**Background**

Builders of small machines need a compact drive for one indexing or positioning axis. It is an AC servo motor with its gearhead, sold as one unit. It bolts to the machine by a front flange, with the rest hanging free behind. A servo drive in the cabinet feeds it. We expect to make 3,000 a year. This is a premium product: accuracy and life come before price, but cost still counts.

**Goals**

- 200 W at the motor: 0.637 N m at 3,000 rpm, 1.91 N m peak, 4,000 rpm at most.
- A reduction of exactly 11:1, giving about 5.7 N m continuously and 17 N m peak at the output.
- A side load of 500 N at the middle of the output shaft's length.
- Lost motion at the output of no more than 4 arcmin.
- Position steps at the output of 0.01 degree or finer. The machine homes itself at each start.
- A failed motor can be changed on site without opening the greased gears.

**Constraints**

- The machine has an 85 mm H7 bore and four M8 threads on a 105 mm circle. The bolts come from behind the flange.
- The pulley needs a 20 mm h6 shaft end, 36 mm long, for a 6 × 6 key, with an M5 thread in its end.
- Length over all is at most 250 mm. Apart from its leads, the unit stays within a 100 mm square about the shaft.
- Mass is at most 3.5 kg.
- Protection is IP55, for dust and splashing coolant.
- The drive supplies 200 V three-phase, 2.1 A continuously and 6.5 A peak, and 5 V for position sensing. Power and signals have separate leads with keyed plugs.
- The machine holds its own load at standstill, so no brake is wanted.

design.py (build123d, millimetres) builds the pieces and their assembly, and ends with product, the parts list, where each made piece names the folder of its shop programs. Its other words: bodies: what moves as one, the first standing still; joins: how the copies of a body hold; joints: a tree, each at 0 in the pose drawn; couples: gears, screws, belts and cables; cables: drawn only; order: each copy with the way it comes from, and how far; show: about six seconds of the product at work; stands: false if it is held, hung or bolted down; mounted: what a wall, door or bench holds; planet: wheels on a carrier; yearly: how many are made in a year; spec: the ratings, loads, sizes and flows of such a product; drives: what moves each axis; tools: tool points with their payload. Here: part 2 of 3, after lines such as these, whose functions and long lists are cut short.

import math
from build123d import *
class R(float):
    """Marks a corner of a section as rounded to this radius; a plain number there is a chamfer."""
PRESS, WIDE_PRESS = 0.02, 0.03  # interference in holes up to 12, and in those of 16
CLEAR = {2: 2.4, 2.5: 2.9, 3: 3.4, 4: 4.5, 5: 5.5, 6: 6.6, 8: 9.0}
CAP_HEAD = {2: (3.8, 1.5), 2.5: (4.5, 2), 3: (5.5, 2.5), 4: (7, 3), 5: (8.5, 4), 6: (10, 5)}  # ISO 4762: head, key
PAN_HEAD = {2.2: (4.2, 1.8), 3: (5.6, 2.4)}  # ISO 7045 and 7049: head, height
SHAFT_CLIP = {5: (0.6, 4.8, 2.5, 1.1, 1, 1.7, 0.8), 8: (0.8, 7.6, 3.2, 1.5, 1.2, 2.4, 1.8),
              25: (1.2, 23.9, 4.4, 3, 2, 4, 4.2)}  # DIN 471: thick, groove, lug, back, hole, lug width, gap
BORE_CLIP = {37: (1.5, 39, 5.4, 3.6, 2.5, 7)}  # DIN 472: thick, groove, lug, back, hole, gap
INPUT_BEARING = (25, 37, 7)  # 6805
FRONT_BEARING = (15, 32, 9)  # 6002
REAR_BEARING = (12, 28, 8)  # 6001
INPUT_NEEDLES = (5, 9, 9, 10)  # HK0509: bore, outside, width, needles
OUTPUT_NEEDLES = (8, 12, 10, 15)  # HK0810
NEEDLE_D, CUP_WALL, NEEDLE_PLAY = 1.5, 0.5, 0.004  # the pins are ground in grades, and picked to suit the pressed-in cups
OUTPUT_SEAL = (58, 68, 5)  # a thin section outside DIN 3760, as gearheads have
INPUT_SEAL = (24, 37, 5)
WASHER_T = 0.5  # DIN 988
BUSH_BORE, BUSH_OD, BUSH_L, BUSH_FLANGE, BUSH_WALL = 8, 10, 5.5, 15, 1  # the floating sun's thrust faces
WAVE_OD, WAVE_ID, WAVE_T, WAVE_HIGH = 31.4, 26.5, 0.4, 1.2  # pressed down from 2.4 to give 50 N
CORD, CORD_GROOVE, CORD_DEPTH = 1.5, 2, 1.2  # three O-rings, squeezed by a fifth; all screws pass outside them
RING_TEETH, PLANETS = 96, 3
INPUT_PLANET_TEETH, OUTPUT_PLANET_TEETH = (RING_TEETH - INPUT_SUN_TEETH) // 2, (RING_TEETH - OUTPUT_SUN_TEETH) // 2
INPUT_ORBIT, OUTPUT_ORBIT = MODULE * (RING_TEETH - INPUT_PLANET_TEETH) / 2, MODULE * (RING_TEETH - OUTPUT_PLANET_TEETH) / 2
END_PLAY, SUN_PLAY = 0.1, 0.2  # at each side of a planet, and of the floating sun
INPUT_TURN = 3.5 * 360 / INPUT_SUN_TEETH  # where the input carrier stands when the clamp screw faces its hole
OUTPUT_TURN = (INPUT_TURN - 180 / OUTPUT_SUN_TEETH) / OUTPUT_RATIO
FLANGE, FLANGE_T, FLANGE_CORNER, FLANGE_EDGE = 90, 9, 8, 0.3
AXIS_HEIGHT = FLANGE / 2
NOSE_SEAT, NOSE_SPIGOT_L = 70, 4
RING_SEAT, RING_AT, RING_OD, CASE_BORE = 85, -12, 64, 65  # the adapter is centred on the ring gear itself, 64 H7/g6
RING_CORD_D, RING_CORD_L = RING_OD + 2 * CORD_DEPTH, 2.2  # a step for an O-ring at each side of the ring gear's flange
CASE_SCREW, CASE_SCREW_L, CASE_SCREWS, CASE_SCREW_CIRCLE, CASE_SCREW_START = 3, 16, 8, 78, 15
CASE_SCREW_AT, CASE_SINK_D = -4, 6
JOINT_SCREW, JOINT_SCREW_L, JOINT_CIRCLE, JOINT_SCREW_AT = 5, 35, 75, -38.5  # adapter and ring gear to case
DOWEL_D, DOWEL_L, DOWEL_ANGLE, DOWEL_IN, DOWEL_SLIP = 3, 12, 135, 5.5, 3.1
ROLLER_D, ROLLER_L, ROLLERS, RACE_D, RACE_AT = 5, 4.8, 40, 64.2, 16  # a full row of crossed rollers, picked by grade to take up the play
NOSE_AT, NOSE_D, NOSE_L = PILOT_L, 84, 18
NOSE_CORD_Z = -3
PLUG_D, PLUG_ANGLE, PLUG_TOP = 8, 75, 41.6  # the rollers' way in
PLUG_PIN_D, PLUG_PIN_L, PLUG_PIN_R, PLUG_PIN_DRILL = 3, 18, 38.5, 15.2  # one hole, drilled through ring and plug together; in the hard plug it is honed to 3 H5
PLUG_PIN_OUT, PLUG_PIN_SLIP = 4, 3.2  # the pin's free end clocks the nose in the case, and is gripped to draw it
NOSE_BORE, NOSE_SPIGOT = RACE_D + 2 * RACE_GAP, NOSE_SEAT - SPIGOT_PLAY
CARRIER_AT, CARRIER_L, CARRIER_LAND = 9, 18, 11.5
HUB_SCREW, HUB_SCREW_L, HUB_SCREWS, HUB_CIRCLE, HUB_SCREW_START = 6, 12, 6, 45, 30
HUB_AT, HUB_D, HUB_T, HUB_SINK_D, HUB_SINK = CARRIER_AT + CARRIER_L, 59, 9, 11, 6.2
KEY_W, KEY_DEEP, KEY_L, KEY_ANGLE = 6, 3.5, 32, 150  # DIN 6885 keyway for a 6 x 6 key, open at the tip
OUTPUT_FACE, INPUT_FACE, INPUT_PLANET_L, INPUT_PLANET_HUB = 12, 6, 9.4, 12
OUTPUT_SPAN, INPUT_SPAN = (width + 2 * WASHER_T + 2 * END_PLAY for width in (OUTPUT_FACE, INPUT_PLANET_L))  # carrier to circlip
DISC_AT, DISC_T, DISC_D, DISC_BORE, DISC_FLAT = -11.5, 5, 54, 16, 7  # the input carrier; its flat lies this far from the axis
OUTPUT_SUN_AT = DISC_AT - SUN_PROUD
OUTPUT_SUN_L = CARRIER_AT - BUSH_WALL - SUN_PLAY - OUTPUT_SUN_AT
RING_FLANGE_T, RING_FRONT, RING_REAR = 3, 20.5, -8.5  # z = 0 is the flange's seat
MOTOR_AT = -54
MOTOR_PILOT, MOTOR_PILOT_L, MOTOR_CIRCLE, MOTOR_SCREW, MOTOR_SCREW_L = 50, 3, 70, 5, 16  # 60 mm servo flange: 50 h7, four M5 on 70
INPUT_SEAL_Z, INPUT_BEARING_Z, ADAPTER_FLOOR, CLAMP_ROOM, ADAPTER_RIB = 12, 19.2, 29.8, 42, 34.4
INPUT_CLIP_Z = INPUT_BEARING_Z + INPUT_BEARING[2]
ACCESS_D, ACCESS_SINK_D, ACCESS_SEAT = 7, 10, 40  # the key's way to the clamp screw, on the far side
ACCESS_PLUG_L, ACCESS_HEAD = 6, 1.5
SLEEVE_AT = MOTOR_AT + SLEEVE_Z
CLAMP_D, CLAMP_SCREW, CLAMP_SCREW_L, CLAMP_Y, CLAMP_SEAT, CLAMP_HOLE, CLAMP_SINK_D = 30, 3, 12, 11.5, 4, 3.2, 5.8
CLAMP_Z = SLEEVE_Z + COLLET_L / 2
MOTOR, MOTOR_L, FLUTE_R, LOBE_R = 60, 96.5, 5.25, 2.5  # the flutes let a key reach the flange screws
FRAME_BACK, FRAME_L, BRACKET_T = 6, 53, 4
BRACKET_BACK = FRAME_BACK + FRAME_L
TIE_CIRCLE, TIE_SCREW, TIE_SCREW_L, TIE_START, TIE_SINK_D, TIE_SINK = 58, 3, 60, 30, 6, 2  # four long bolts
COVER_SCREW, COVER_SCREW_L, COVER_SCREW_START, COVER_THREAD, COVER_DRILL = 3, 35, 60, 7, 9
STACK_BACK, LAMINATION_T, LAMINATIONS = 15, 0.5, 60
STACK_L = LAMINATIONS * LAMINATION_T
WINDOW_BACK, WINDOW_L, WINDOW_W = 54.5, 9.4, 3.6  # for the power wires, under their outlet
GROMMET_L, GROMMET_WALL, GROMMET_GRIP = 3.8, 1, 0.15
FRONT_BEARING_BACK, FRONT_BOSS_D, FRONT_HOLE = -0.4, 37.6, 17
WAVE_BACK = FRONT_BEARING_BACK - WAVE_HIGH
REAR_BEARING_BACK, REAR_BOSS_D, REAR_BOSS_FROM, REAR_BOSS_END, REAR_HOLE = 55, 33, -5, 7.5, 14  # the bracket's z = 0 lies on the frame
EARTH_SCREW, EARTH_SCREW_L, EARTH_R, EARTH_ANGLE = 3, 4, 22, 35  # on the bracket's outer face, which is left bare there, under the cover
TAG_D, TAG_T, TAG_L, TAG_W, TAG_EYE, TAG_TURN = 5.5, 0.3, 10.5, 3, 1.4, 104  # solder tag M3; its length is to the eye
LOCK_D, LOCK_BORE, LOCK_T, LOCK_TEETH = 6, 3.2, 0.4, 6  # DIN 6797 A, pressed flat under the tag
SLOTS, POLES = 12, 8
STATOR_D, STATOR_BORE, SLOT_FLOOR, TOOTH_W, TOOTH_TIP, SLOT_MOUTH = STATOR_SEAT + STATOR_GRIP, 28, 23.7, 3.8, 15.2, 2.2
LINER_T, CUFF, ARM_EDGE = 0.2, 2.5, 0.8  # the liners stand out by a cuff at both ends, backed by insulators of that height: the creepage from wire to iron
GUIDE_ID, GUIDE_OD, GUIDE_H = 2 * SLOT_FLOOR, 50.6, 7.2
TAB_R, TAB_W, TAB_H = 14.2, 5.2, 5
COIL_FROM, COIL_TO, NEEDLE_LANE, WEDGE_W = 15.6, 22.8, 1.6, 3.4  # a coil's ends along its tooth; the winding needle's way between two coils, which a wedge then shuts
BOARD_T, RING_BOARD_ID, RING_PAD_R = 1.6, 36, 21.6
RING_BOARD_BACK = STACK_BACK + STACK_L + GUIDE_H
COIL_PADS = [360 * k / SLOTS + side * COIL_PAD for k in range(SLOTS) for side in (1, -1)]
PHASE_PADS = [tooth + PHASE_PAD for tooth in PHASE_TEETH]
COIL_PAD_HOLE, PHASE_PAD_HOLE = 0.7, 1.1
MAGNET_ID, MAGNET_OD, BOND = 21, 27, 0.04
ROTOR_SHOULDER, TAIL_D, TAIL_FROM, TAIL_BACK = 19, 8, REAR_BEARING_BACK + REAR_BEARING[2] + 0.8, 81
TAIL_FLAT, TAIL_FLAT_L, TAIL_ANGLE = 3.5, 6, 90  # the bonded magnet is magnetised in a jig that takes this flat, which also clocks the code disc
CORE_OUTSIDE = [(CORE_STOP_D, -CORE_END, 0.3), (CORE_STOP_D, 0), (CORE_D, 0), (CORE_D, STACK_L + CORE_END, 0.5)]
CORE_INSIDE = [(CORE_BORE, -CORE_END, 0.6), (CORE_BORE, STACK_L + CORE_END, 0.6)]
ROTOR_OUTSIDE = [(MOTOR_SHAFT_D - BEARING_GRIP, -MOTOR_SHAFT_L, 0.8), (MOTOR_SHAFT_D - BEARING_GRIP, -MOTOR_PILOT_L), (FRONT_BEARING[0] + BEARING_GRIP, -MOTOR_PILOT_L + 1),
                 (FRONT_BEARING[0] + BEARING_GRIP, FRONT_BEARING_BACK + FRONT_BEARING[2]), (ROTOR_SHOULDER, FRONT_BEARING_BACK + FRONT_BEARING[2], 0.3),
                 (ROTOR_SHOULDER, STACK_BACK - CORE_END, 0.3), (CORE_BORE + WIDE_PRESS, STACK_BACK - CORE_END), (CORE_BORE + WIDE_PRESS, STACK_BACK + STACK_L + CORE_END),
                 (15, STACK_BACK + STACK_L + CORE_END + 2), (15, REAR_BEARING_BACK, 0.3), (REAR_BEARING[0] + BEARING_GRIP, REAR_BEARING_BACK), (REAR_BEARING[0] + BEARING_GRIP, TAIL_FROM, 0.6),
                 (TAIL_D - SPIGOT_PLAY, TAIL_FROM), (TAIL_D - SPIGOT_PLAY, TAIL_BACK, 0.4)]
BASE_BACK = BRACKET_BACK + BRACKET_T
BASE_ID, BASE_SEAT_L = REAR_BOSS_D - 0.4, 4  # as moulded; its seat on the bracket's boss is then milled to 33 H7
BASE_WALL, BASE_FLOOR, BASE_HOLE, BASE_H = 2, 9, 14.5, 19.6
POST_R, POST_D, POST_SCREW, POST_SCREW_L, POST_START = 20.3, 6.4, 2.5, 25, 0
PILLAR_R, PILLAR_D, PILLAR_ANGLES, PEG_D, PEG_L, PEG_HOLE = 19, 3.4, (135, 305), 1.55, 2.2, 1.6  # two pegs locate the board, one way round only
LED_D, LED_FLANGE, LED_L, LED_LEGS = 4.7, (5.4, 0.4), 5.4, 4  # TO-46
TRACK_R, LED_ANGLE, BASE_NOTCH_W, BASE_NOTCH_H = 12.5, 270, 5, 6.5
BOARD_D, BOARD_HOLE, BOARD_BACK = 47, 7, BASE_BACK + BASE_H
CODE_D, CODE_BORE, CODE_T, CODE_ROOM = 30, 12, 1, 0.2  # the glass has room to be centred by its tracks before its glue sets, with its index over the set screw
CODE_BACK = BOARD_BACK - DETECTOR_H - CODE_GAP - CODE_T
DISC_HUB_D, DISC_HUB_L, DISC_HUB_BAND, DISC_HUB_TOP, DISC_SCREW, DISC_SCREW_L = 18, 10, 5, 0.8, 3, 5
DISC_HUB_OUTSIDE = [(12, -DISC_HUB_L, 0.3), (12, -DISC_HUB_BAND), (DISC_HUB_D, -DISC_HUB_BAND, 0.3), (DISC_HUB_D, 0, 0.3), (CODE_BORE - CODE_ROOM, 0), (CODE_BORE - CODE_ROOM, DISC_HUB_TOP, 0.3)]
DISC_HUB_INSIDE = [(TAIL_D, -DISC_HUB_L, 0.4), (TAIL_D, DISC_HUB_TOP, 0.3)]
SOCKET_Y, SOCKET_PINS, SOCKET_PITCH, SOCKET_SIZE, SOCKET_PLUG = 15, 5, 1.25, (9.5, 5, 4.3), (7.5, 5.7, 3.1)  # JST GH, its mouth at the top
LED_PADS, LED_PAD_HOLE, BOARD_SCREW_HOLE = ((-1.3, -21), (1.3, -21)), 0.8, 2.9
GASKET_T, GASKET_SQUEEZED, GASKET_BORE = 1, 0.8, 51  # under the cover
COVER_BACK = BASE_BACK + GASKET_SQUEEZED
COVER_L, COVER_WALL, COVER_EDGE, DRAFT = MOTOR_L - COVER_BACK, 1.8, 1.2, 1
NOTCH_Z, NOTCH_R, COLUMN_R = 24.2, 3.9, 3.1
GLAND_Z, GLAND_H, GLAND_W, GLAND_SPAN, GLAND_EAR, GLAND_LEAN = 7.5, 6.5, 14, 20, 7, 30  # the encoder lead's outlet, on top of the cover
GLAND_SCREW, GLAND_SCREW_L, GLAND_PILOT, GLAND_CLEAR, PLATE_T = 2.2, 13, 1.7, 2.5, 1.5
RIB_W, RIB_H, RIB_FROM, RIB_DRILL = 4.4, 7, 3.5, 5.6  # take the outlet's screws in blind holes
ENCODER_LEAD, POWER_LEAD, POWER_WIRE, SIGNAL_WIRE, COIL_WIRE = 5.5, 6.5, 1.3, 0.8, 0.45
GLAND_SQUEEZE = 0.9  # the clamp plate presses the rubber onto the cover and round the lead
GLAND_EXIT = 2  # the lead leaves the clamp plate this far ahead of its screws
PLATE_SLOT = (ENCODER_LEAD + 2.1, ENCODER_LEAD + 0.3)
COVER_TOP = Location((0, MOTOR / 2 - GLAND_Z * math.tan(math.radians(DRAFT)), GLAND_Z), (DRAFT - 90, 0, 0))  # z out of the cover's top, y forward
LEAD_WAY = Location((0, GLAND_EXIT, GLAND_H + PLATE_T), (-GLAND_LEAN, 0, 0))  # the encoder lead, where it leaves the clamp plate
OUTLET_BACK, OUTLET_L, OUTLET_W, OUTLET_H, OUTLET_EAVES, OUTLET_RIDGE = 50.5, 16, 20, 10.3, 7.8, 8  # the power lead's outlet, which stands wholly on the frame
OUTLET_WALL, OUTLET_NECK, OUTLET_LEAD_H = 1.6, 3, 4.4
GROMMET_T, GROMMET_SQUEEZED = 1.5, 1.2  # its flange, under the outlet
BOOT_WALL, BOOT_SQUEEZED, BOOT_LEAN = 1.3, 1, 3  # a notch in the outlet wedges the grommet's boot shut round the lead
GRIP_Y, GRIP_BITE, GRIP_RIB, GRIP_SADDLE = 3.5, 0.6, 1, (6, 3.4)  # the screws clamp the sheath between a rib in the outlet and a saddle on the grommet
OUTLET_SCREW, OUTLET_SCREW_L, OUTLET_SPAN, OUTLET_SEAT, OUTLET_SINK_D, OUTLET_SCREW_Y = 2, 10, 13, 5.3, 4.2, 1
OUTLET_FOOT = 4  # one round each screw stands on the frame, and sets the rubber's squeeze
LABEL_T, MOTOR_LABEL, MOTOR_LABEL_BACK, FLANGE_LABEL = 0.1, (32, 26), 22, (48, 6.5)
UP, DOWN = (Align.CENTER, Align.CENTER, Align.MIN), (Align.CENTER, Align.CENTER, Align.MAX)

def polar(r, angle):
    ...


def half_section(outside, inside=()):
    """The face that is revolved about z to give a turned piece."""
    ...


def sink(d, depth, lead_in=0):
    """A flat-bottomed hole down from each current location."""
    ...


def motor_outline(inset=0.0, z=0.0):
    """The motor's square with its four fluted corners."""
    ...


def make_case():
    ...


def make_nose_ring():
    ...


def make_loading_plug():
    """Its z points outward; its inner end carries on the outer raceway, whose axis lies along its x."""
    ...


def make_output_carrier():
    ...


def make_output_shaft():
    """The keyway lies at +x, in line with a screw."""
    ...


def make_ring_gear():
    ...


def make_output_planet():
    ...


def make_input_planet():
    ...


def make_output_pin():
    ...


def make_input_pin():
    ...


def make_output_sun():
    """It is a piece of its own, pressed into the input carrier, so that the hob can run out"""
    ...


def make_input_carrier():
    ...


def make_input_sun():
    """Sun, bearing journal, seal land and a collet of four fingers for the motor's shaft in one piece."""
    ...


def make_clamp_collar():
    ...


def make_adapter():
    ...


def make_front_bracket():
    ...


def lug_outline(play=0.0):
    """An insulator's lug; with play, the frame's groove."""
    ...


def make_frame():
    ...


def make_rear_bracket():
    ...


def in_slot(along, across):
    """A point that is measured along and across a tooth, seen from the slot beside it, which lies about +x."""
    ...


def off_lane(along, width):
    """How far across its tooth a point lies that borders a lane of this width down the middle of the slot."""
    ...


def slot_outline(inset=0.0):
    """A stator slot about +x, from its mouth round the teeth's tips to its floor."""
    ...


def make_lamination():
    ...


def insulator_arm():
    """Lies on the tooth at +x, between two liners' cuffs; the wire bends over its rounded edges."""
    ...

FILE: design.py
def make_insulator():
    """Covers one end of the stack: an arm over each tooth, and guides that keep the coils on it."""
    lean = math.tan(math.radians(DRAFT))
    with BuildPart() as insulator:
        revolve(half_section([(GUIDE_OD, 0), (GUIDE_OD - 2 * GUIDE_H * lean, GUIDE_H)], [(GUIDE_ID, 0), (GUIDE_ID + 2 * GUIDE_H * lean, GUIDE_H)]), Axis.Z)
        with PolarLocations(0, SLOTS):
            add(insulator_arm())
        extrude(lug_outline(), CUFF)
    return insulator.part


def make_motor_shaft():
    """The tail's flat lies at +x."""
    with BuildPart() as shaft:
        revolve(half_section(ROTOR_OUTSIDE), Axis.Z)
        with Locations((TAIL_FLAT, 0, TAIL_BACK)):
            Box(TAIL_D, TAIL_D, TAIL_FLAT_L, align=(Align.MIN, Align.CENTER, Align.MAX), mode=Mode.SUBTRACT)
    return shaft.part


def make_rotor_core():
    with BuildPart() as core:
        revolve(half_section(CORE_OUTSIDE, CORE_INSIDE), Axis.Z)
    return core.part


def make_connection_ring():
    with BuildPart() as board:
        with BuildSketch():
            Circle(GUIDE_OD / 2)
            Circle(RING_BOARD_ID / 2, mode=Mode.SUBTRACT)
            for angles, hole in ((COIL_PADS, COIL_PAD_HOLE), (PHASE_PADS, PHASE_PAD_HOLE)):
                with Locations(*[polar(RING_PAD_R, a) for a in angles]):
                    Circle(hole / 2, mode=Mode.SUBTRACT)
        extrude(amount=BOARD_T)
    return board.part


# ================================================================ encoder
def base_cone(d, z0, z1, way):
    """A drafted round face of the encoder base, d across at z0: way -1 narrows toward z1, 1 widens."""
    return [(d, z0), (d + 2 * way * abs(z1 - z0) * math.tan(math.radians(DRAFT)), z1)]


def base_moulding():
    """A drum with the LED in its deck, and two posts and two pegged pillars for the board."""
    deck, pillars = BASE_FLOOR + BASE_WALL, [polar(PILLAR_R, a) for a in PILLAR_ANGLES]
    with BuildPart() as base:
        revolve(half_section(base_cone(BASE_ID + 2 * BASE_WALL, 0, deck, -1)), Axis.Z)
        with BuildSketch():
            with PolarLocations(POST_R, 2, POST_START):
                Circle(POST_D / 2)
            with Locations(*pillars):
                Circle(PILLAR_D / 2)
        extrude(amount=BASE_H, taper=DRAFT)
        with Locations(*[(x, y, BASE_H) for x, y in pillars]):
            Cylinder(PEG_D / 2, PEG_L, align=UP)
        chamfer(base.edges().group_by(Axis.Z)[-1], 0.3)
        add(base_room(), mode=Mode.SUBTRACT)
        with Locations((0, 0, deck)):
            sink(BASE_HOLE, BASE_WALL)
            with PolarLocations(TRACK_R, 1, LED_ANGLE):
                sink(LED_D + 0.1, BASE_WALL)
        with BuildSketch(Plane.XY.offset(BASE_H)):
            with PolarLocations(POST_R, 2, POST_START):
                Circle(CLEAR[POST_SCREW] / 2 + 0.2)
        extrude(amount=-BASE_H, taper=DRAFT / 2, mode=Mode.SUBTRACT)
    return base.part


def make_encoder_base():
    with BuildPart() as base:
        add(base_moulding())
        with Locations(Rot(180, 0, 0)):
            sink(REAR_BOSS_D, BASE_SEAT_L)
    return base.part


def base_room():
    """The room under the deck, with the notch for the LED's wires."""
    with BuildPart() as room:
        revolve(half_section([(BASE_ID + 0.15, 0), (BASE_ID - 0.05, BASE_FLOOR, R(0.8))]), Axis.Z)
        with BuildSketch():
            with PolarLocations(BASE_ID / 2 + BASE_WALL / 2, 1, LED_ANGLE):
                Rectangle(3 * BASE_WALL, BASE_NOTCH_W)
        extrude(amount=BASE_NOTCH_H, taper=3 * DRAFT)
    return room.part


def make_disc_hub():
    """The glass lies on z = 0; the set screw comes in from +x."""
    with BuildPart() as hub:
        revolve(half_section(DISC_HUB_OUTSIDE, DISC_HUB_INSIDE), Axis.Z)
        with Locations(Location((DISC_HUB_D / 2, 0, -DISC_HUB_BAND / 2), (0, 90, 0))):
            sink(DISC_SCREW, DISC_HUB_D / 2, 0.2)
    return hub.part


def make_encoder_board():
    with BuildPart() as board:
        with BuildSketch():
            Circle(BOARD_D / 2)
            Circle(BOARD_HOLE / 2, mode=Mode.SUBTRACT)
            with PolarLocations(POST_R, 2, POST_START):
                Circle(BOARD_SCREW_HOLE / 2, mode=Mode.SUBTRACT)
            with Locations(*[polar(PILLAR_R, a) for a in PILLAR_ANGLES]):
                Circle(PEG_HOLE / 2, mode=Mode.SUBTRACT)
            with Locations(*LED_PADS):
                Circle(LED_PAD_HOLE / 2, mode=Mode.SUBTRACT)
        extrude(amount=BOARD_T)
    return board.part


# ================================================================ cover and outlets
def lobe_patches(r, z):
    """A rounded patch of radius r about each cover screw, which runs out through its lobe."""
    x, y = polar(TIE_CIRCLE / 2, COVER_SCREW_START)
    size = 4 * r
    with BuildSketch(Plane.XY.offset(z)) as patches:
        with PolarLocations(0, 4), Locations((x - r + size / 2, y - r + size / 2)):
            RectangleRounded(size, size, r)
    return patches.sketch


def cover_skin():
    with BuildPart() as skin:
        extrude(motor_outline(), COVER_L, taper=DRAFT)
        fillet(skin.edges().group_by(Axis.Z)[-1], COVER_EDGE)
        extrude(lobe_patches(NOTCH_R, NOTCH_Z), COVER_L, taper=-DRAFT, mode=Mode.SUBTRACT)
    return skin.part


def cover_room():
    """The room in the cover, between its screw columns and ribs."""
    with BuildPart() as room:
        extrude(motor_outline(COVER_WALL), COVER_L - COVER_WALL, taper=DRAFT / 2)
        fillet(room.edges().group_by(Axis.Z)[-1], COVER_WALL / 3)
        extrude(lobe_patches(COLUMN_R, 0), COVER_L, taper=-DRAFT / 2, mode=Mode.SUBTRACT)
        extrude(lobe_patches(NOTCH_R + COVER_WALL, NOTCH_Z - COVER_WALL), COVER_L, taper=-DRAFT / 2, mode=Mode.SUBTRACT)
        with BuildSketch(Plane.XY.offset(RIB_FROM)):
            with Locations((0, MOTOR / 2)), GridLocations(GLAND_SPAN, 0, 2, 1):
                RectangleRounded(RIB_W, 2 * RIB_H, 1.5)
        extrude(amount=COVER_L, taper=-DRAFT / 2, mode=Mode.SUBTRACT)
    return room.part


def cover_screw_holes():
    with BuildPart() as holes:
        with BuildSketch(Plane.XY.offset(NOTCH_Z)):
            with PolarLocations(TIE_CIRCLE / 2, 4, COVER_SCREW_START):
                Circle(CLEAR[COVER_SCREW] / 2)
        extrude(amount=-NOTCH_Z, taper=-DRAFT / 2)
    return holes.part


def make_cover():
    with BuildPart() as cover:
        add(cover_skin())
        add(cover_room(), mode=Mode.SUBTRACT)
        add(cover_screw_holes(), mode=Mode.SUBTRACT)
        with Locations(COVER_TOP):
            with GridLocations(GLAND_SPAN, 0, 2, 1):
                sink(GLAND_PILOT, RIB_DRILL)
            with Locations(LEAD_WAY):
                sink(ENCODER_LEAD + 0.5, 2 * GLAND_H + 2)
    return cover.part


def make_gasket():
    with BuildPart() as gasket:
        with BuildSketch():
            add(motor_outline())
            Circle(GASKET_BORE / 2, mode=Mode.SUBTRACT)
            with PolarLocations(TIE_CIRCLE / 2, 4, COVER_SCREW_START):
                Circle(CLEAR[COVER_SCREW] / 2, mode=Mode.SUBTRACT)
            with PolarLocations(TIE_CIRCLE / 2 - TIE_SINK_D / 2, 4, TIE_START):
                SlotCenterToCenter(TIE_SINK_D, TIE_SINK_D, mode=Mode.SUBTRACT)
        extrude(amount=GASKET_T)
    return gasket.part


def gland_outline(inset=0.0):
    """The encoder lead's outlet from above: a block between two round ears."""
    with BuildSketch() as outline:
        SlotCenterToCenter(GLAND_SPAN, GLAND_EAR - 2 * inset)
        RectangleRounded(GLAND_SPAN - GLAND_EAR - 2 * inset, GLAND_W - 2 * inset, 3 - inset)
        fillet([v for v in outline.vertices() if abs(abs(v.X) - (GLAND_SPAN - GLAND_EAR) / 2 + inset) < 0.01 and abs(abs(v.Y) - GLAND_EAR / 2 + inset) < 0.01], 0.4 + inset)
    return outline.sketch


def make_encoder_outlet():
    with BuildPart() as outlet:
        with BuildSketch():
            add(gland_outline())
        extrude(amount=GLAND_H + GLAND_SQUEEZE, taper=DRAFT)
        with GridLocations(GLAND_SPAN, 0, 2, 1):
            Cylinder(GLAND_CLEAR / 2, 2 * GLAND_H, align=UP, mode=Mode.SUBTRACT)
        with Locations(LEAD_WAY):
            Cylinder(ENCODER_LEAD / 2, 4 * GLAND_H, mode=Mode.SUBTRACT)
    return outlet.part


def make_clamp_plate():
    with BuildPart() as plate:
        with BuildSketch():
            add(gland_outline())
            with GridLocations(GLAND_SPAN, 0, 2, 1):
                Circle(GLAND_CLEAR / 2, mode=Mode.SUBTRACT)
            with Locations((0, GLAND_EXIT - PLATE_T / 2 * math.tan(math.radians(GLAND_LEAN)))):
                SlotOverall(*PLATE_SLOT, rotation=90, mode=Mode.SUBTRACT)
        extrude(amount=PLATE_T)
    return plate.part


def outlet_hood(inset=0.0):
    """The power outlet's gabled block, with y forward; inset by a wall, it is the room inside."""
    half, lean = OUTLET_W / 2 - inset, math.tan(math.radians(DRAFT))
    eaves, top = OUTLET_EAVES - inset, OUTLET_H - inset
    front = OUTLET_L / 2 - (OUTLET_NECK if inset else 0)
    with BuildPart() as hood:
        with BuildSketch(Plane.XZ) as gable:
            Polygon((-half, 0), (half, 0), (half - eaves * lean, eaves), (OUTLET_RIDGE / 2, top), (-OUTLET_RIDGE / 2, top), (eaves * lean - half, eaves), align=None)
            fillet([v for v in gable.vertices() if v.Y > 0], 1.5)
        extrude(amount=OUTLET_L, both=True)
        with BuildSketch():
            with Locations((0, (front - OUTLET_L / 2 + inset) / 2)):
                RectangleRounded(2 * half + 0.02, front + OUTLET_L / 2 - inset, 1)
        extrude(amount=OUTLET_H, taper=DRAFT, mode=Mode.INTERSECT)
    return hood.part


def lead_arch(wall, z=0.0):
    """The boot round the power lead, or its notch, drawn on the outlet's front face; z is the outlet's underside."""
    half = POWER_LEAD / 2 + wall
    with BuildSketch(Plane.XZ.offset(-OUTLET_L / 2)) as arch:
        with Locations((0, z + OUTLET_LEAD_H)):
            Circle(half)
            Trapezoid(2 * (half + OUTLET_LEAD_H * math.tan(math.radians(BOOT_LEAN))), OUTLET_LEAD_H, 90 - BOOT_LEAN, align=(Align.CENTER, Align.MAX))
    return arch.sketch


def outlet_room():
    with BuildPart() as room:
        add(outlet_hood(OUTLET_WALL))
        extrude(lead_arch(BOOT_SQUEEZED), OUTLET_NECK + 0.5)
        with BuildSketch():
            with Locations((0, OUTLET_SCREW_Y)), GridLocations(OUTLET_SPAN + OUTLET_WALL * 2, 0, 2, 1):
                SlotCenterToCenter(OUTLET_WALL * 2, OUTLET_SINK_D + 1.6)
        extrude(amount=OUTLET_H, taper=-DRAFT, mode=Mode.SUBTRACT)
        with BuildSketch(Plane.XY.offset(OUTLET_LEAD_H + POWER_LEAD / 2 - GRIP_BITE)), Locations((0, GRIP_Y)):
            Rectangle(OUTLET_SPAN, GRIP_RIB)
        extrude(amount=OUTLET_H, taper=-DRAFT, mode=Mode.SUBTRACT)
    return room.part


def make_power_outlet():
    with BuildPart() as outlet:
        add(outlet_hood())
        add(outlet_room(), mode=Mode.SUBTRACT)
        with BuildSketch():
            with Locations((0, OUTLET_SCREW_Y)), GridLocations(OUTLET_SPAN, 0, 2, 1):
                Circle(OUTLET_FOOT / 2)
        extrude(amount=-GROMMET_SQUEEZED, taper=DRAFT)
        with Locations((0, OUTLET_SCREW_Y, OUTLET_SEAT)), GridLocations(OUTLET_SPAN, 0, 2, 1):
            sink(CLEAR[OUTLET_SCREW], OUTLET_SEAT + GROMMET_SQUEEZED)
            Cone(OUTLET_SINK_D / 2, OUTLET_SINK_D / 2 + 0.1, OUTLET_H - OUTLET_SEAT, align=UP, mode=Mode.SUBTRACT)
    return outlet.part


def boot_bore():
    """The power lead's way through the grommet's boot, with a flared mouth to bend over."""
    with BuildPart() as bore:
        revolve(half_section([(POWER_LEAD, -OUTLET_NECK), (POWER_LEAD, -1), (POWER_LEAD + 0.6, 0)]), Axis.Z)
    return Location((0, OUTLET_L / 2, GROMMET_SQUEEZED + OUTLET_LEAD_H), (-90, 0, 0)) * bore.part


def make_grommet():
    """Lines the frame's window, so that the power wires can't chafe; its flange is the power outlet's gasket, and its boot seals the lead."""
    window = (0, OUTLET_BACK - WINDOW_BACK)
    with BuildPart() as grommet:
        with BuildSketch():
            RectangleRounded(OUTLET_W, OUTLET_L, 1)
            with Locations((0, OUTLET_SCREW_Y)), GridLocations(OUTLET_SPAN, 0, 2, 1):
                Circle(OUTLET_FOOT / 2 + 0.1, mode=Mode.SUBTRACT)
        extrude(amount=GROMMET_T)
        with BuildSketch(), Locations((0, GRIP_Y)):
            RectangleRounded(*GRIP_SADDLE, 0.5)
        extrude(amount=GROMMET_SQUEEZED + OUTLET_LEAD_H - POWER_LEAD / 2 + GRIP_BITE, taper=DRAFT)
        extrude(lead_arch(BOOT_WALL, GROMMET_SQUEEZED), OUTLET_NECK)
        add(boot_bore(), mode=Mode.SUBTRACT)
        with BuildSketch(), Locations(window):
            SlotOverall(WINDOW_L + 2 * GROMMET_GRIP, WINDOW_W + 2 * GROMMET_GRIP)
        extrude(amount=-GROMMET_L)
        with BuildSketch(), Locations(window):
            SlotOverall(WINDOW_L - 2 * GROMMET_WALL, WINDOW_W - 2 * GROMMET_WALL)
        extrude(amount=GROMMET_L, both=True, mode=Mode.SUBTRACT)
    return grommet.part


# ================================================================ bought parts
def make_cap_screw(d, length):
    head, key = CAP_HEAD[d]
    with BuildPart() as screw:
        revolve(half_section([(d, -length, d / 10), (d, 0), (head, 0), (head, d, d / 10)]), Axis.Z)
        with BuildSketch(Plane.XY.offset(d)):
            RegularPolygon(key / 2, 6, major_radius=False)
        extrude(amount=-0.55 * d, mode=Mode.SUBTRACT)
    return screw.part


def make_pan_screw(d, length):
    head, high = PAN_HEAD[d]
    with BuildPart() as screw:
        revolve(half_section([(d, -length, d / 8), (d, 0), (head, 0), (head, high, R(high / 2))]), Axis.Z)
        with Locations((0, 0, high)), PolarLocations(0, 2, 0, 180):
            Box(head / 2, d / 5, high / 2, align=DOWN, mode=Mode.SUBTRACT)
    return screw.part


def make_dowel(d, length):
    with BuildPart() as dowel:
        revolve(half_section([(d, 0, d / 10), (d, length, d / 10)]), Axis.Z)
    return dowel.part


def make_set_screw(d, length):
    with BuildPart() as screw:
        revolve(half_section([(d, -length, 0.12 * d), (d, 0)]), Axis.Z)
        with BuildSketch():
            RegularPolygon(d / 4, 6, major_radius=False)
        extrude(amount=-0.65 * d, mode=Mode.SUBTRACT)
    return screw.part


def make_roller():
    with BuildPart() as roller:
        revolve(half_section([(ROLLER_D, -ROLLER_L / 2, 0.3), (ROLLER_D, ROLLER_L / 2, 0.3)]), Axis.Z)
    return roller.part


def ball_track(land, width):
    """Corners of the groove in which a ball bearing's balls run, on an inner ring of that diameter."""
    return [(land, 0.35 * width), (land - 0.15 * width, width / 2), (land, 0.65 * width)]


def make_inner_ring(bore, outside, width):
    land = bore + 0.32 * (outside - bore)
    with BuildPart() as ring:
        revolve(half_section([(land, 0), *ball_track(land, width), (land, width)], [(bore, 0, 0.3), (bore, width, 0.3)]), Axis.Z)
    return ring.part


def make_outer_ring(bore, outside, width):
    """With its balls and sunk shields as one block"""
    shield, land = bore + 0.32 * (outside - bore) + 0.06, bore + 0.7 * (outside - bore)
    inside = [(land, 0), (land, 0.3), (shield, 0.3), *ball_track(shield, width), (shield, width - 0.3), (land, width - 0.3), (land, width)]
    with BuildPart() as ring:
        revolve(half_section([(outside, 0, 0.3), (outside, width, 0.3)], inside), Axis.Z)
    return ring.part


def make_needle_cup(bore, outside, width, count):
    with BuildPart() as cup:
        Cylinder(outside / 2, width)
        fillet(cup.edges().filter_by(GeomType.CIRCLE), 0.8 * CUP_WALL)
        Cylinder(outside / 2 - CUP_WALL, width - 2 * CUP_WALL, mode=Mode.SUBTRACT)
        Cylinder(bore / 2 + 0.2 * NEEDLE_D, width, mode=Mode.SUBTRACT)
    return Pos(0, 0, width / 2) * cup.part


def make_needles(bore, outside, width, count):
    """Needles and cage as one block that stays with the pin"""
    middle, room = (bore + NEEDLE_D) / 2, width - 2 * CUP_WALL
    with BuildPart() as needles:
        Cylinder(middle + 0.25 * NEEDLE_D, room - 0.2)
        Cylinder(middle - 0.2 * NEEDLE_D, room, mode=Mode.SUBTRACT)
        with PolarLocations(middle, count):
            Cylinder(NEEDLE_D / 2 - NEEDLE_PLAY / 4, room - 0.4 * NEEDLE_D - 0.6)
    return Pos(0, 0, width / 2) * needles.part


def make_sun_bush():
    with BuildPart() as bush:
        with Locations((0, 0, BUSH_WALL - BUSH_L)):
            Cylinder(BUSH_OD / 2, BUSH_L, align=UP)
        chamfer(bush.edges().filter_by(GeomType.CIRCLE).sort_by(Axis.Z)[0], 0.6, 0.6 * math.tan(math.radians(20)), reference=bush.faces().filter_by(GeomType.CYLINDER)[0])
        Cylinder(BUSH_FLANGE / 2, BUSH_WALL, align=UP)
        Cylinder(BUSH_BORE / 2, 3 * BUSH_L, mode=Mode.SUBTRACT)
        fillet(bush.edges().filter_by(GeomType.CIRCLE).group_by(Axis.Z)[-1].sort_by(SortBy.RADIUS)[0], 0.9 * BUSH_WALL)
        with Locations((0, -BUSH_FLANGE / 2, 0)):
            Box(0.1 + 0.008 * BUSH_OD, BUSH_FLANGE, 3 * BUSH_L, mode=Mode.SUBTRACT)  # the joint of the rolled strip
    return bush.part


def make_shim(bore, outside):
    with BuildPart() as shim:
        Cylinder(outside / 2, WASHER_T, align=UP)
        Cylinder(bore / 2 + 0.03, WASHER_T, align=UP, mode=Mode.SUBTRACT)
    return shim.part


def make_shaft_clip(d):
    thick, groove, lug, back, hole, wide, gap = SHAFT_CLIP[d]
    inner, across = groove / 2, (gap + wide) / 2
    with BuildPart() as clip:
        with BuildSketch():
            with Locations((0, 0.2 * back)):
                Circle(inner + 0.8 * back)
            with Locations((0, -0.6 * inner)):
                Rectangle(gap + 2 * wide, inner + lug, align=(Align.CENTER, Align.MAX))
            Circle(inner + lug, mode=Mode.INTERSECT)
            Circle(inner, mode=Mode.SUBTRACT)
            Rectangle(gap, inner + 2 * lug, align=(Align.CENTER, Align.MAX), mode=Mode.SUBTRACT)
            with Locations((0, -math.sqrt((inner + lug - hole) ** 2 - across**2))), GridLocations(2 * across, 0, 2, 1):
                Circle(hole / 2, mode=Mode.SUBTRACT)
        extrude(amount=thick)
    return clip.part


def make_bore_clip(d):
    thick, groove, lug, back, hole, gap = BORE_CLIP[d]
    outer = groove / 2
    reach = outer - lug + hole
    eyes = [polar(reach, 270 + side * math.degrees(math.asin((gap / 2 + hole) / reach))) for side in (-1, 1)]
    with BuildPart() as clip:
        with BuildSketch():
            Circle(outer)
            with Locations((0, -0.2 * back)):
                Circle(outer - 0.8 * back, mode=Mode.SUBTRACT)
            with Locations(*eyes):
                Circle(hole)
                Circle(hole / 2, mode=Mode.SUBTRACT)
            Rectangle(gap + 0.2, groove, align=(Align.CENTER, Align.MAX), mode=Mode.SUBTRACT)
        extrude(amount=thick)
    return clip.part


def make_lip_seal(bore, outside, width):
    """The air side lies on z = 0; the sprung lip faces the grease."""
    deep = outside - bore
    with BuildPart() as seal:
        revolve(half_section([(outside, 0, 0.3), (outside, width, 0.5)],
                             [(bore + 0.2 * deep, 0), (bore + 0.2 * deep, 0.3 * width), (bore, 0.72 * width), (bore + 0.2 * deep, 0.92 * width), (bore + 0.42 * deep, 0.92 * width),
                              (bore + 0.42 * deep, 0.3 * width), (bore + 0.72 * deep, 0.3 * width), (bore + 0.72 * deep, width)]), Axis.Z)
    return seal.part


def make_o_ring(bore):
    with BuildPart() as ring:
        Torus((bore + CORD) / 2, CORD / 2)
    return ring.part


def make_access_plug():
    with BuildPart() as plug:
        revolve(half_section([(ACCESS_D + 0.6, -ACCESS_PLUG_L, 0.6), (ACCESS_D + 0.6, 0), (ACCESS_SINK_D - 0.4, 0), (ACCESS_SINK_D - 0.4, ACCESS_HEAD, R(0.8))]), Axis.Z)
    return plug.part


def make_wave_washer():
    wave = (WAVE_HIGH - WAVE_T) / 2
    rims = [Edge.make_spline([(*polar(d / 2, a), wave + wave * math.cos(math.radians(3 * a))) for a in range(0, 360, 10)], periodic=True) for d in (WAVE_ID, WAVE_OD)]
    with BuildPart() as washer:
        extrude(Face.make_surface_from_curves(*rims), amount=WAVE_T, dir=(0, 0, 1))
    return washer.part


def make_magnet():
    with BuildPart() as magnet:
        revolve(half_section([(MAGNET_OD, 0, 0.2), (MAGNET_OD, STACK_L, 0.2)], [(MAGNET_ID, 0, 0.3), (MAGNET_ID, STACK_L, 0.3)]), Axis.Z)
    return magnet.part


def coil_depth(along):
    """How deep the winding lies at a place along its tooth."""
    return off_lane(along, NEEDLE_LANE) - TOOTH_W / 2 - LINER_T

def make_coil():
    """52 turns round the tooth on +x and its two insulator arms, as one block"""
    wide, long = TOOTH_W + 2 * LINER_T, STACK_L + 2 * CUFF
    with BuildPart() as coil:
        for along in (COIL_FROM, COIL_TO):
            deep = coil_depth(along)
            with BuildSketch(Plane.YZ.offset(along)):
                with Locations((0, STACK_L / 2)):
                    RectangleRounded(wide + 2 * deep, long + 2 * deep, deep)
        loft(ruled=True)
        with Locations((0, 0, STACK_L / 2)):
            Box(STATOR_D, wide, long, mode=Mode.SUBTRACT)
    return coil.part


def make_slot_liner():
    """Its lips line the slot's mouth too."""
    with BuildPart() as liner:
        with BuildSketch(Plane.XY.offset(-CUFF)):
            add(slot_outline())
            add(slot_outline(LINER_T), mode=Mode.SUBTRACT)
            Circle(TAB_R, mode=Mode.SUBTRACT)
        extrude(amount=STACK_L + 2 * CUFF)
    return liner.part


def make_slot_wedge():
    """Folded to a T: its wings shut the mouth from behind the teeth's tips, and its web parts two phases."""
    face, rear = TOOTH_TIP + LINER_T, TOOTH_TIP + 2 * LINER_T
    side = [*[in_slot(along, off_lane(along, width)) for along, width in ((face, WEDGE_W), (rear, WEDGE_W), (rear, 2 * LINER_T))], (SLOT_FLOOR - LINER_T - 0.1, LINER_T)]
    with BuildPart() as wedge:
        with BuildSketch(Plane.XY.offset(-CUFF)):
            Polygon(in_slot(face, off_lane(face, 0)), *[(x, -y) for x, y in side], *reversed(side), align=None)
        extrude(amount=STACK_L + 2 * CUFF)
    return wedge.part


def make_code_disc():
    with BuildPart() as disc:
        Cylinder(CODE_D / 2, CODE_T, align=UP)
        Cylinder(CODE_BORE / 2, CODE_T, align=UP, mode=Mode.SUBTRACT)
    return disc.part


def make_led():
    with BuildPart() as led:
        flange, thick = LED_FLANGE
        revolve(half_section([(flange, 0), (flange, thick), (LED_D, thick), (LED_D, LED_L, R(1.8))]), Axis.Z)
        with GridLocations(2.54, 0, 2, 1):
            Cylinder(0.22, LED_LEGS, align=DOWN)
    return led.part


def make_earth_tag():
    with BuildPart() as tag:
        with BuildSketch():
            Circle(TAG_D / 2)
            SlotCenterPoint((TAG_L / 2, 0), (TAG_L, 0), TAG_W)
            Circle(LOCK_BORE / 2, mode=Mode.SUBTRACT)
            with Locations((TAG_L, 0)):
                Circle(TAG_EYE / 2, mode=Mode.SUBTRACT)
        extrude(amount=TAG_T)
    return tag.part


def make_toothed_washer():
    with BuildPart() as washer:
        with BuildSketch():
            Circle(LOCK_D / 2)
            Circle(LOCK_BORE / 2, mode=Mode.SUBTRACT)
            with PolarLocations(LOCK_D / 2, LOCK_TEETH):
                Rectangle(1.4, 1.2, mode=Mode.SUBTRACT)
        extrude(amount=LOCK_T)
    return washer.part


def make_plug(wide, high, long, columns, rows, pitch):
    """A keyed plug on z = 0: its wires come in at y = 0, its contacts face +y, and its latch lies on top."""
    with BuildPart() as plug:
        Box(wide, long, high, align=(Align.CENTER, Align.MIN, Align.MIN))
        fillet(plug.edges().filter_by(Axis.Y), high / 10)
        with Locations((0, long / 2, high)):
            Box(wide / 3, long / 3, high / 6, align=UP)
        with Locations(Location((0, long, high / 2), (-90, 0, 0))), GridLocations(pitch, pitch, columns, rows):
            sink(0.6 * pitch, long / 3)
    return plug.part


def make_board_socket():
    """Its mouth lies on y = 0 and faces +y."""
    with BuildPart() as socket:
        Box(*SOCKET_SIZE, align=(Align.CENTER, Align.MAX, Align.MIN))
        with Locations((0, 0, SOCKET_SIZE[2] / 2)):
            Box(SOCKET_PLUG[0], SOCKET_PLUG[1], SOCKET_PLUG[2], mode=Mode.SUBTRACT)
    return socket.part


def make_board_plug():
    with BuildPart() as plug:
        Box(SOCKET_PLUG[0] + 2 * PRESS, SOCKET_PLUG[1], SOCKET_PLUG[2] + 2 * PRESS)
        with Locations(Location((0, SOCKET_PLUG[1] / 2, 0), (-90, 0, 0))), GridLocations(SOCKET_PITCH, 0, SOCKET_PINS, 1):
            sink(SIGNAL_WIRE + 0.1, 2)
    return plug.part


def make_label(wide, long):
    with BuildPart() as label:
        with BuildSketch():
            RectangleRounded(wide, long, 1)
        extrude(amount=LABEL_T)
    return label.part


# ================================================================ places
AXIS = Plane(origin=(0, 0, AXIS_HEIGHT), x_dir=(0, 1, 0), z_dir=(1, 0, 0)).location
MOTOR_FACE = AXIS * Pos(0, 0, MOTOR_AT) * Rot(0, 180, 0)
FLIP = Rot(180, 0, 0)


def at(z, angle=0, r=0):
    """A place in the gearhead, turned about the axis and moved out from it."""
    return AXIS * Rot(0, 0, angle) * Pos(r, 0, z)


def back(z, angle=0, r=0):
    """The same in the motor."""
    return MOTOR_FACE * Rot(0, 0, angle) * Pos(r, 0, z)


def spaced(count, start=0):
    return [start + 360 * k / count for k in range(count)]


def output_pins(z, spin=0):
    return [at(z, a, OUTPUT_ORBIT) * Rot(0, 0, -spin * a) for a in spaced(PLANETS, OUTPUT_TURN)]


def input_pins(z, spin=0):
    return [at(z, a, INPUT_ORBIT) * Rot(0, 0, -spin * a) for a in spaced(PLANETS, INPUT_TURN)]


OUTPUT_SPIN, INPUT_SPIN = RING_TEETH / OUTPUT_PLANET_TEETH, RING_TEETH / INPUT_PLANET_TEETH  # a planet's turns against one of its carrier
OUTPUT_CLIP_AT, INPUT_CLIP_AT = CARRIER_AT - OUTPUT_SPAN, DISC_AT - INPUT_SPAN
OUTPUT_PLANET_AT, INPUT_PLANET_AT = OUTPUT_CLIP_AT + WASHER_T + END_PLAY, INPUT_CLIP_AT + WASHER_T + END_PLAY
SIDE_HOLE = at(MOTOR_AT + CLAMP_Z) * Pos(0, CLAMP_Y, 0) * Rot(0, 90, 0)
GLAND = back(COVER_BACK) * COVER_TOP
OUTLET = back(OUTLET_BACK) * Location((0, MOTOR / 2 + GROMMET_SQUEEZED, 0), (-90, 0, 0))
EARTH = back(BASE_BACK + LOCK_T, EARTH_ANGLE, EARTH_R) * Rot(0, 0, TAG_TURN)
SOCKET = back(BOARD_BACK + BOARD_T) * Pos(0, SOCKET_Y, 0)
POWER_PLUG, ENCODER_PLUG = (10, 10, 24, 2, 2, 4.2), (18, 11, 40, 3, 2, 3)  # wide, high, long, columns, rows, pitch
POWER_END, ENCODER_END = Pos(-145, 12, 0), Pos(-129, 3, 0)
POWER_STRIPPED = (-128, -21, POWER_LEAD / 2)  # where the power lead's sheath ends

if __name__ == "__main__":
    roller, lamination, insulator, coil, liner, wedge = make_roller(), make_lamination(), make_insulator(), make_coil(), make_slot_liner(), make_slot_wedge()
    output_pin, output_planet, output_washer, output_clip = make_output_pin(), make_output_planet(), make_shim(8, 14), make_shaft_clip(8)
    input_pin, input_planet, input_washer, input_clip = make_input_pin(), make_input_planet(), make_shim(5, 10), make_shaft_clip(5)
    output_cup, output_needles = make_needle_cup(*OUTPUT_NEEDLES), make_needles(*OUTPUT_NEEDLES)
    input_cup, input_needles = make_needle_cup(*INPUT_NEEDLES), make_needles(*INPUT_NEEDLES)
    hub_screw, case_screw = make_cap_screw(HUB_SCREW, HUB_SCREW_L), make_cap_screw(CASE_SCREW, CASE_SCREW_L)
    joint_screw, motor_screw = make_cap_screw(JOINT_SCREW, JOINT_SCREW_L), make_cap_screw(MOTOR_SCREW, MOTOR_SCREW_L)
    tie_screw, post_screw = make_cap_screw(TIE_SCREW, TIE_SCREW_L), make_cap_screw(POST_SCREW, POST_SCREW_L)
    cover_screw, gland_screw = make_pan_screw(COVER_SCREW, COVER_SCREW_L), make_pan_screw(GLAND_SCREW, GLAND_SCREW_L)
    outlet_screw, bush, ring_cord = make_cap_screw(OUTLET_SCREW, OUTLET_SCREW_L), make_sun_bush(), make_o_ring(RING_OD)
    assembly = Compound(children=[
        at(0) * make_case(),  # Case-1
        at(NOSE_AT, PLUG_ANGLE) * make_nose_ring(),  # Nose ring-1
        at(RACE_AT, PLUG_ANGLE, NOSE_BORE / 2) * Rot(0, 90, 0) * make_loading_plug(),  # Loading plug-1
        at(NOSE_AT - PLUG_PIN_OUT, PLUG_ANGLE, PLUG_PIN_R) * make_dowel(PLUG_PIN_D, PLUG_PIN_L),  # Plug pin-1
        at(NOSE_AT + NOSE_CORD_Z + CORD_GROOVE / 2) * make_o_ring(NOSE_SEAT - 2 * CORD),  # Nose O-ring-1
        at(NOSE_AT + NOSE_L) * FLIP * make_lip_seal(*OUTPUT_SEAL),  # Output seal-1
        *[at(CASE_SCREW_AT, a, CASE_SCREW_CIRCLE / 2) * FLIP * case_screw for a in spaced(CASE_SCREWS, CASE_SCREW_START)],  # Case screw
        *[at(RACE_AT, a, RACE_D / 2) * Rot(0, 45 * (-1) ** k, 0) * roller for k, a in enumerate(spaced(ROLLERS, PLUG_ANGLE))],  # Roller
        at(CARRIER_AT, OUTPUT_TURN) * make_output_carrier(),  # Output carrier-1
        at(HUB_AT, OUTPUT_TURN + KEY_ANGLE) * make_output_shaft(),  # Output shaft-1
        *[at(HUB_AT + HUB_T - HUB_SINK, a, HUB_CIRCLE / 2) * hub_screw for a in spaced(HUB_SCREWS, OUTPUT_TURN + HUB_SCREW_START)],  # Hub screw
        at(RING_AT) * make_ring_gear(),  # Ring gear-1
        *[at(z) * ring_cord for z in (RING_AT + RING_CORD_L / 2, RING_AT - RING_FLANGE_T - RING_CORD_L / 2)],  # Ring O-ring
        at(RING_AT + DOWEL_IN - DOWEL_L, DOWEL_ANGLE, JOINT_CIRCLE / 2) * make_dowel(DOWEL_D, DOWEL_L),  # Dowel-1
        *[place * output_pin for place in output_pins(CARRIER_AT)],  # Output pin
        *[place * output_planet for place in output_pins(OUTPUT_PLANET_AT, OUTPUT_SPIN)],  # Output planet
        *[place * output_cup for place in output_pins(OUTPUT_PLANET_AT + (OUTPUT_FACE - OUTPUT_NEEDLES[2]) / 2)],  # Output needle cup
        *[place * output_needles for place in output_pins(OUTPUT_PLANET_AT + (OUTPUT_FACE - OUTPUT_NEEDLES[2]) / 2)],  # Output needles
        *[place * output_washer for place in output_pins(CARRIER_AT - WASHER_T) + output_pins(OUTPUT_CLIP_AT)],  # Output washer
        *[place * output_clip for place in output_pins(OUTPUT_CLIP_AT - SHAFT_CLIP[8][0])],  # Output circlip
        *[place * bush for place in (at(OUTPUT_SUN_AT + OUTPUT_SUN_L), at(OUTPUT_SUN_AT) * FLIP)],  # Sun bush
        at(OUTPUT_SUN_AT, INPUT_TURN) * make_output_sun(),  # Output sun-1
        at(DISC_AT, INPUT_TURN) * make_input_carrier(),  # Input carrier-1
        *[place * input_pin for place in input_pins(DISC_AT)],  # Input pin
        *[place * input_planet for place in input_pins(INPUT_PLANET_AT, INPUT_SPIN)],  # Input planet
        *[place * input_cup for place in input_pins(INPUT_PLANET_AT + (INPUT_PLANET_L - INPUT_NEEDLES[2]) / 2)],  # Input needle cup
        *[place * input_needles for place in input_pins(INPUT_PLANET_AT + (INPUT_PLANET_L - INPUT_NEEDLES[2]) / 2)],  # Input needles
        *[place * input_washer for place in input_pins(DISC_AT - WASHER_T) + input_pins(INPUT_CLIP_AT)],  # Input washer
        *[place * input_clip for place in input_pins(INPUT_CLIP_AT - SHAFT_CLIP[5][0])],  # Input circlip
        at(SLEEVE_AT) * make_input_sun(),  # Input sun-1
        at(SLEEVE_AT) * make_clamp_collar(),  # Clamp collar-1
        SIDE_HOLE * Pos(0, 0, CLAMP_SEAT) * make_cap_screw(CLAMP_SCREW, CLAMP_SCREW_L),  # Clamp screw-1
        at(MOTOR_AT + INPUT_BEARING_Z) * make_inner_ring(*INPUT_BEARING),  # Input bearing inner-1
        at(MOTOR_AT + INPUT_BEARING_Z) * make_outer_ring(*INPUT_BEARING),  # Input bearing outer-1
        at(MOTOR_AT + INPUT_BEARING_Z - SHAFT_CLIP[25][0]) * make_shaft_clip(25),  # Sleeve circlip-1
        at(MOTOR_AT + INPUT_CLIP_Z) * make_bore_clip(37),  # Adapter circlip-1
        at(MOTOR_AT + INPUT_SEAL_Z) * make_lip_seal(*INPUT_SEAL),  # Input seal-1
        at(MOTOR_AT) * make_adapter(),  # Adapter-1
        *[at(JOINT_SCREW_AT, a, JOINT_CIRCLE / 2) * FLIP * joint_screw for a in spaced(4)],  # Adapter screw
        SIDE_HOLE * Pos(0, 0, ACCESS_SEAT) * make_access_plug(),  # Access plug-1
        *[back(FRAME_BACK, a, MOTOR_CIRCLE / 2) * motor_screw for a in spaced(4, 45)],  # Motor screw
        back(0) * make_front_bracket(),  # Front bracket-1
        back(FRONT_BEARING_BACK) * make_inner_ring(*FRONT_BEARING),  # Front bearing inner-1
        back(FRONT_BEARING_BACK) * make_outer_ring(*FRONT_BEARING),  # Front bearing outer-1
        back(FRAME_BACK) * make_frame(),  # Frame-1
        *[back(STACK_BACK + k * LAMINATION_T) * lamination for k in range(LAMINATIONS)],  # Lamination
        *[place * insulator for place in (back(STACK_BACK, 180) * FLIP, back(STACK_BACK + STACK_L))],  # Insulator
        *[back(STACK_BACK, a) * liner for a in spaced(SLOTS, 180 / SLOTS)],  # Slot liner
        *[back(STACK_BACK, a) * coil for a in spaced(SLOTS)],  # Coil
        *[back(STACK_BACK, a) * wedge for a in spaced(SLOTS, 180 / SLOTS)],  # Slot wedge
        back(RING_BOARD_BACK) * make_connection_ring(),  # Connection ring-1
        back(0, TAIL_ANGLE) * make_motor_shaft(),  # Motor shaft-1
        back(STACK_BACK) * make_rotor_core(),  # Rotor core-1
        back(STACK_BACK) * make_magnet(),  # Magnet-1
        back(REAR_BEARING_BACK) * make_inner_ring(*REAR_BEARING),  # Rear bearing inner-1
        back(REAR_BEARING_BACK) * make_outer_ring(*REAR_BEARING),  # Rear bearing outer-1
        back(WAVE_BACK) * make_wave_washer(),  # Wave washer-1
        back(BRACKET_BACK) * make_rear_bracket(),  # Rear bracket-1
        *[back(BASE_BACK - TIE_SINK, a, TIE_CIRCLE / 2) * tie_screw for a in spaced(4, TIE_START)],  # Tie bolt
        EARTH * Pos(0, 0, -LOCK_T) * make_toothed_washer(),  # Toothed washer-1
        EARTH * make_earth_tag(),  # Earth tag-1
        EARTH * Pos(0, 0, TAG_T) * make_pan_screw(EARTH_SCREW, EARTH_SCREW_L),  # Earth screw-1
        back(BASE_BACK) * make_encoder_base(),  # Encoder base-1
        back(BASE_BACK + BASE_FLOOR - LED_FLANGE[1], LED_ANGLE, TRACK_R) * Rot(0, 0, 90) * make_led(),  # Encoder LED-1
        back(CODE_BACK, TAIL_ANGLE) * make_disc_hub(),  # Disc hub-1
        back(CODE_BACK) * make_code_disc(),  # Code disc-1
        back(CODE_BACK - DISC_HUB_BAND / 2, TAIL_ANGLE, TAIL_FLAT + DISC_SCREW_L) * Rot(0, 90, 0) * make_set_screw(DISC_SCREW, DISC_SCREW_L),  # Disc screw-1
        back(BOARD_BACK) * make_encoder_board(),  # Encoder board-1
        SOCKET * make_board_socket(),  # Board socket-1
        SOCKET * Pos(0, 0, SOCKET_SIZE[2] / 2) * make_board_plug(),  # Board plug-1
        *[back(BOARD_BACK + BOARD_T, a, POST_R) * post_screw for a in spaced(2, POST_START)],  # Encoder screw
        back(BASE_BACK - (GASKET_T - GASKET_SQUEEZED) / 2) * make_gasket(),  # Gasket-1
        back(COVER_BACK) * make_cover(),  # Cover-1
        *[back(COVER_BACK + NOTCH_Z, a, TIE_CIRCLE / 2) * cover_screw for a in spaced(4, COVER_SCREW_START)],  # Cover screw
        GLAND * make_encoder_outlet(),  # Encoder outlet-1
        GLAND * Pos(0, 0, GLAND_H) * make_clamp_plate(),  # Clamp plate-1
        *[GLAND * Pos(side * GLAND_SPAN / 2, 0, GLAND_H + PLATE_T) * gland_screw for side in (-1, 1)],  # Plate screw
        OUTLET * Pos(0, 0, -GROMMET_SQUEEZED) * make_grommet(),  # Grommet-1
        OUTLET * make_power_outlet(),  # Power outlet-1
        *[OUTLET * Pos(side * OUTLET_SPAN / 2, OUTLET_SCREW_Y, OUTLET_SEAT) * outlet_screw for side in (-1, 1)],  # Outlet screw
        POWER_END * make_plug(*POWER_PLUG),  # Power plug-1
        ENCODER_END * make_plug(*ENCODER_PLUG),  # Encoder plug-1
        back(MOTOR_LABEL_BACK) * Location((0, MOTOR / 2, 0), (-90, 0, 0)) * make_label(*MOTOR_LABEL),  # Motor label-1
        at(-FLANGE_T / 2) * Location((0, FLANGE / 2, 0), (-90, 0, 0)) * make_label(*FLANGE_LABEL),  # Gearhead label-1
    ])


# ================================================================ the product
def copies(name, count, first=1):
    return [f"{name}-{k}" for k in range(first, first + count)]


def made(name, material, finish):
    return {name: {"folder": name.lower().replace(" ", "_"), "material": material, "finish": finish}}


def bought(name, what, material=None, finish=None, grams=None, **more):
    facts = {"bought": what, "material": material, "finish": finish, "grams": grams, **more}
    return {name: {key: value for key, value in facts.items() if value is not None}}


def way(place, direction=(0, 0, 1)):
    """A direction of a place, in the product's frame."""
    return [round(v, 4) for v in (place * Pos(*direction)).position - place.position]


def spot(place, point, direction):
    """A point of a cable, with its direction, given in a place's frame."""
    return ["housing", [round(v, 2) for v in (place * Pos(*point)).position], way(place, Vector(direction).normalized())]


def cable(d, finish, *through):
    return {"d": d, "finish": finish, "through": list(through)}


def put(names, source=None, travel=0, **more):
    step = {"put": [names] if isinstance(names, str) else list(names), **more}
    return {**step, "from": source, "travel": travel} if source else step


def hinge(name, on, place):
    return {"name": name, "type": "hinge", "on": on, "moves": name, "at": list(place.position), "axis": FRONT}


FRONT, REAR, ABOVE, FAR = [1, 0, 0], [-1, 0, 0], [0, 0, 1], [0, 1, 0]
FLOOR = Location()
THREE = range(1, PLANETS + 1)
BLACK, STEEL, RESIN = "#1c1b1f paint", "ground steel", "PBT-GF30 V0"
GEAR_STEEL, RACE_STEEL = "case-hardening steel 16MnCr5", "bearing steel 100Cr6"

pieces = {
    **made("Case", "aluminium 6061-T6", BLACK),
    **made("Nose ring", RACE_STEEL, "blackened steel"),
    **made("Loading plug", RACE_STEEL, "blackened steel"),
    **made("Output carrier", RACE_STEEL, STEEL),
    **made("Output shaft", "steel C45", "bright steel"),
    **made("Ring gear", GEAR_STEEL, "steel"),
    **made("Output pin", RACE_STEEL, STEEL),
    **made("Output planet", GEAR_STEEL, "steel"),
    **made("Output sun", GEAR_STEEL, "steel"),
    **made("Input carrier", "alloy steel 42CrMo4", "steel"),
    **made("Input pin", RACE_STEEL, STEEL),
    **made("Input planet", GEAR_STEEL, "steel"),
    **made("Input sun", GEAR_STEEL, "steel"),
    **made("Clamp collar", "steel C45", "blackened steel"),
    **made("Adapter", "aluminium 6061-T6", BLACK),
    **made("Front bracket", "aluminium A380", BLACK),
    **made("Frame", "aluminium 6063-T6", BLACK),
    **made("Rear bracket", "aluminium A380", BLACK),
    **made("Lamination", "electrical steel M400-50A", "steel"),
    **made("Insulator", RESIN, "black plastic"),
    **made("Connection ring", "FR4", "green"),
    **made("Motor shaft", "steel C45", STEEL),
    **made("Rotor core", "free-cutting steel 11SMnPb30", "steel"),
    **made("Encoder base", RESIN, "black plastic"),
    **made("Disc hub", "aluminium 6061-T6", "aluminium"),
    **made("Encoder board", "FR4", "green"),
    **made("Gasket", "rubber NBR", "black rubber"),
    **made("Cover", RESIN, "#1c1b1f plastic"),
    **made("Encoder outlet", "rubber NBR", "black rubber"),
    **made("Clamp plate", "stainless steel 304", "stainless steel"),
    **made("Grommet", "rubber NBR", "black rubber"),
    **made("Power outlet", RESIN, "#1c1b1f plastic"),
    **bought("Roller", "cylindrical bearing roller 5 x 4.8, 62 HRC, ground", RACE_STEEL, STEEL, 0.73),
    **bought("Plug pin", "hardened dowel pin 3 m6 x 18, steel, ISO 8734", "hardened steel, 60 HRC", STEEL, 1.0),
    **bought("Dowel", "hardened dowel pin 3 m6 x 12, steel, ISO 8734", "hardened steel, 60 HRC", STEEL, 0.66),
    **bought("Nose O-ring", f"ORING {NOSE_SEAT - 2 * CORD:g}x{CORD}", "rubber NBR"),
    **bought("Ring O-ring", f"ORING {RING_OD}x{CORD}", "rubber NBR"),
    **bought("Output seal", "thin-section rotary shaft seal 58 x 68 x 5, nbr", "rubber NBR", "black rubber", 9),
    **bought("Input seal", "rotary shaft seal 24 x 37 x 5, type A, fkm", "rubber FKM", "black rubber", 6),
    **bought("Access plug", "ribbed rubber blanking plug for a 7 mm hole", "rubber NBR", "black rubber", 0.45),
    **bought("Output needle cup", "drawn cup needle bearing HK0810, 8 x 12 x 10", "case-hardened sheet steel", "bright steel", 1.65),
    **bought("Output needles", "drawn cup needle bearing HK0810, 8 x 12 x 10", RACE_STEEL, "bright steel", 1.35),
    **bought("Input needle cup", "drawn cup needle bearing HK0509, 5 x 9 x 9", "case-hardened sheet steel", "bright steel", 1.1),
    **bought("Input needles", "drawn cup needle bearing HK0509, 5 x 9 x 9", RACE_STEEL, "bright steel", 0.9),
    **bought("Output washer", "hardened thrust washer 8 x 14 x 0.5, DIN 988", "hardened steel", "steel", 0.41),
    **bought("Sun bush", "flanged composite bush 8 x 10 x 5.5, flange 15", "mild steel strip with sintered bronze and PTFE lining", "tin-plated steel", 1.9),
    **bought("Input washer", "hardened thrust washer 5 x 10 x 0.5, DIN 988", "hardened steel", "steel", 0.23),
    **bought("Output circlip", "shaft circlip DIN 471 8 x 0.8, groove 7.6 x 0.9", "spring steel", "blackened spring steel", 0.24, flexible=True),
    **bought("Input circlip", "shaft circlip DIN 471 5 x 0.6, groove 4.8 x 0.7", "spring steel", "blackened spring steel", 0.09, flexible=True),
    **bought("Sleeve circlip", "shaft circlip DIN 471 25 x 1.2, groove 23.9 x 1.3", "spring steel", "blackened spring steel", 1.84, flexible=True),
    **bought("Adapter circlip", "bore circlip DIN 472 37 x 1.5, groove 39 x 1.6", "spring steel", "blackened spring steel", 3.7, flexible=True),
    **bought("Input bearing inner", "BEARING 6805"), **bought("Input bearing outer", "BEARING 6805"),
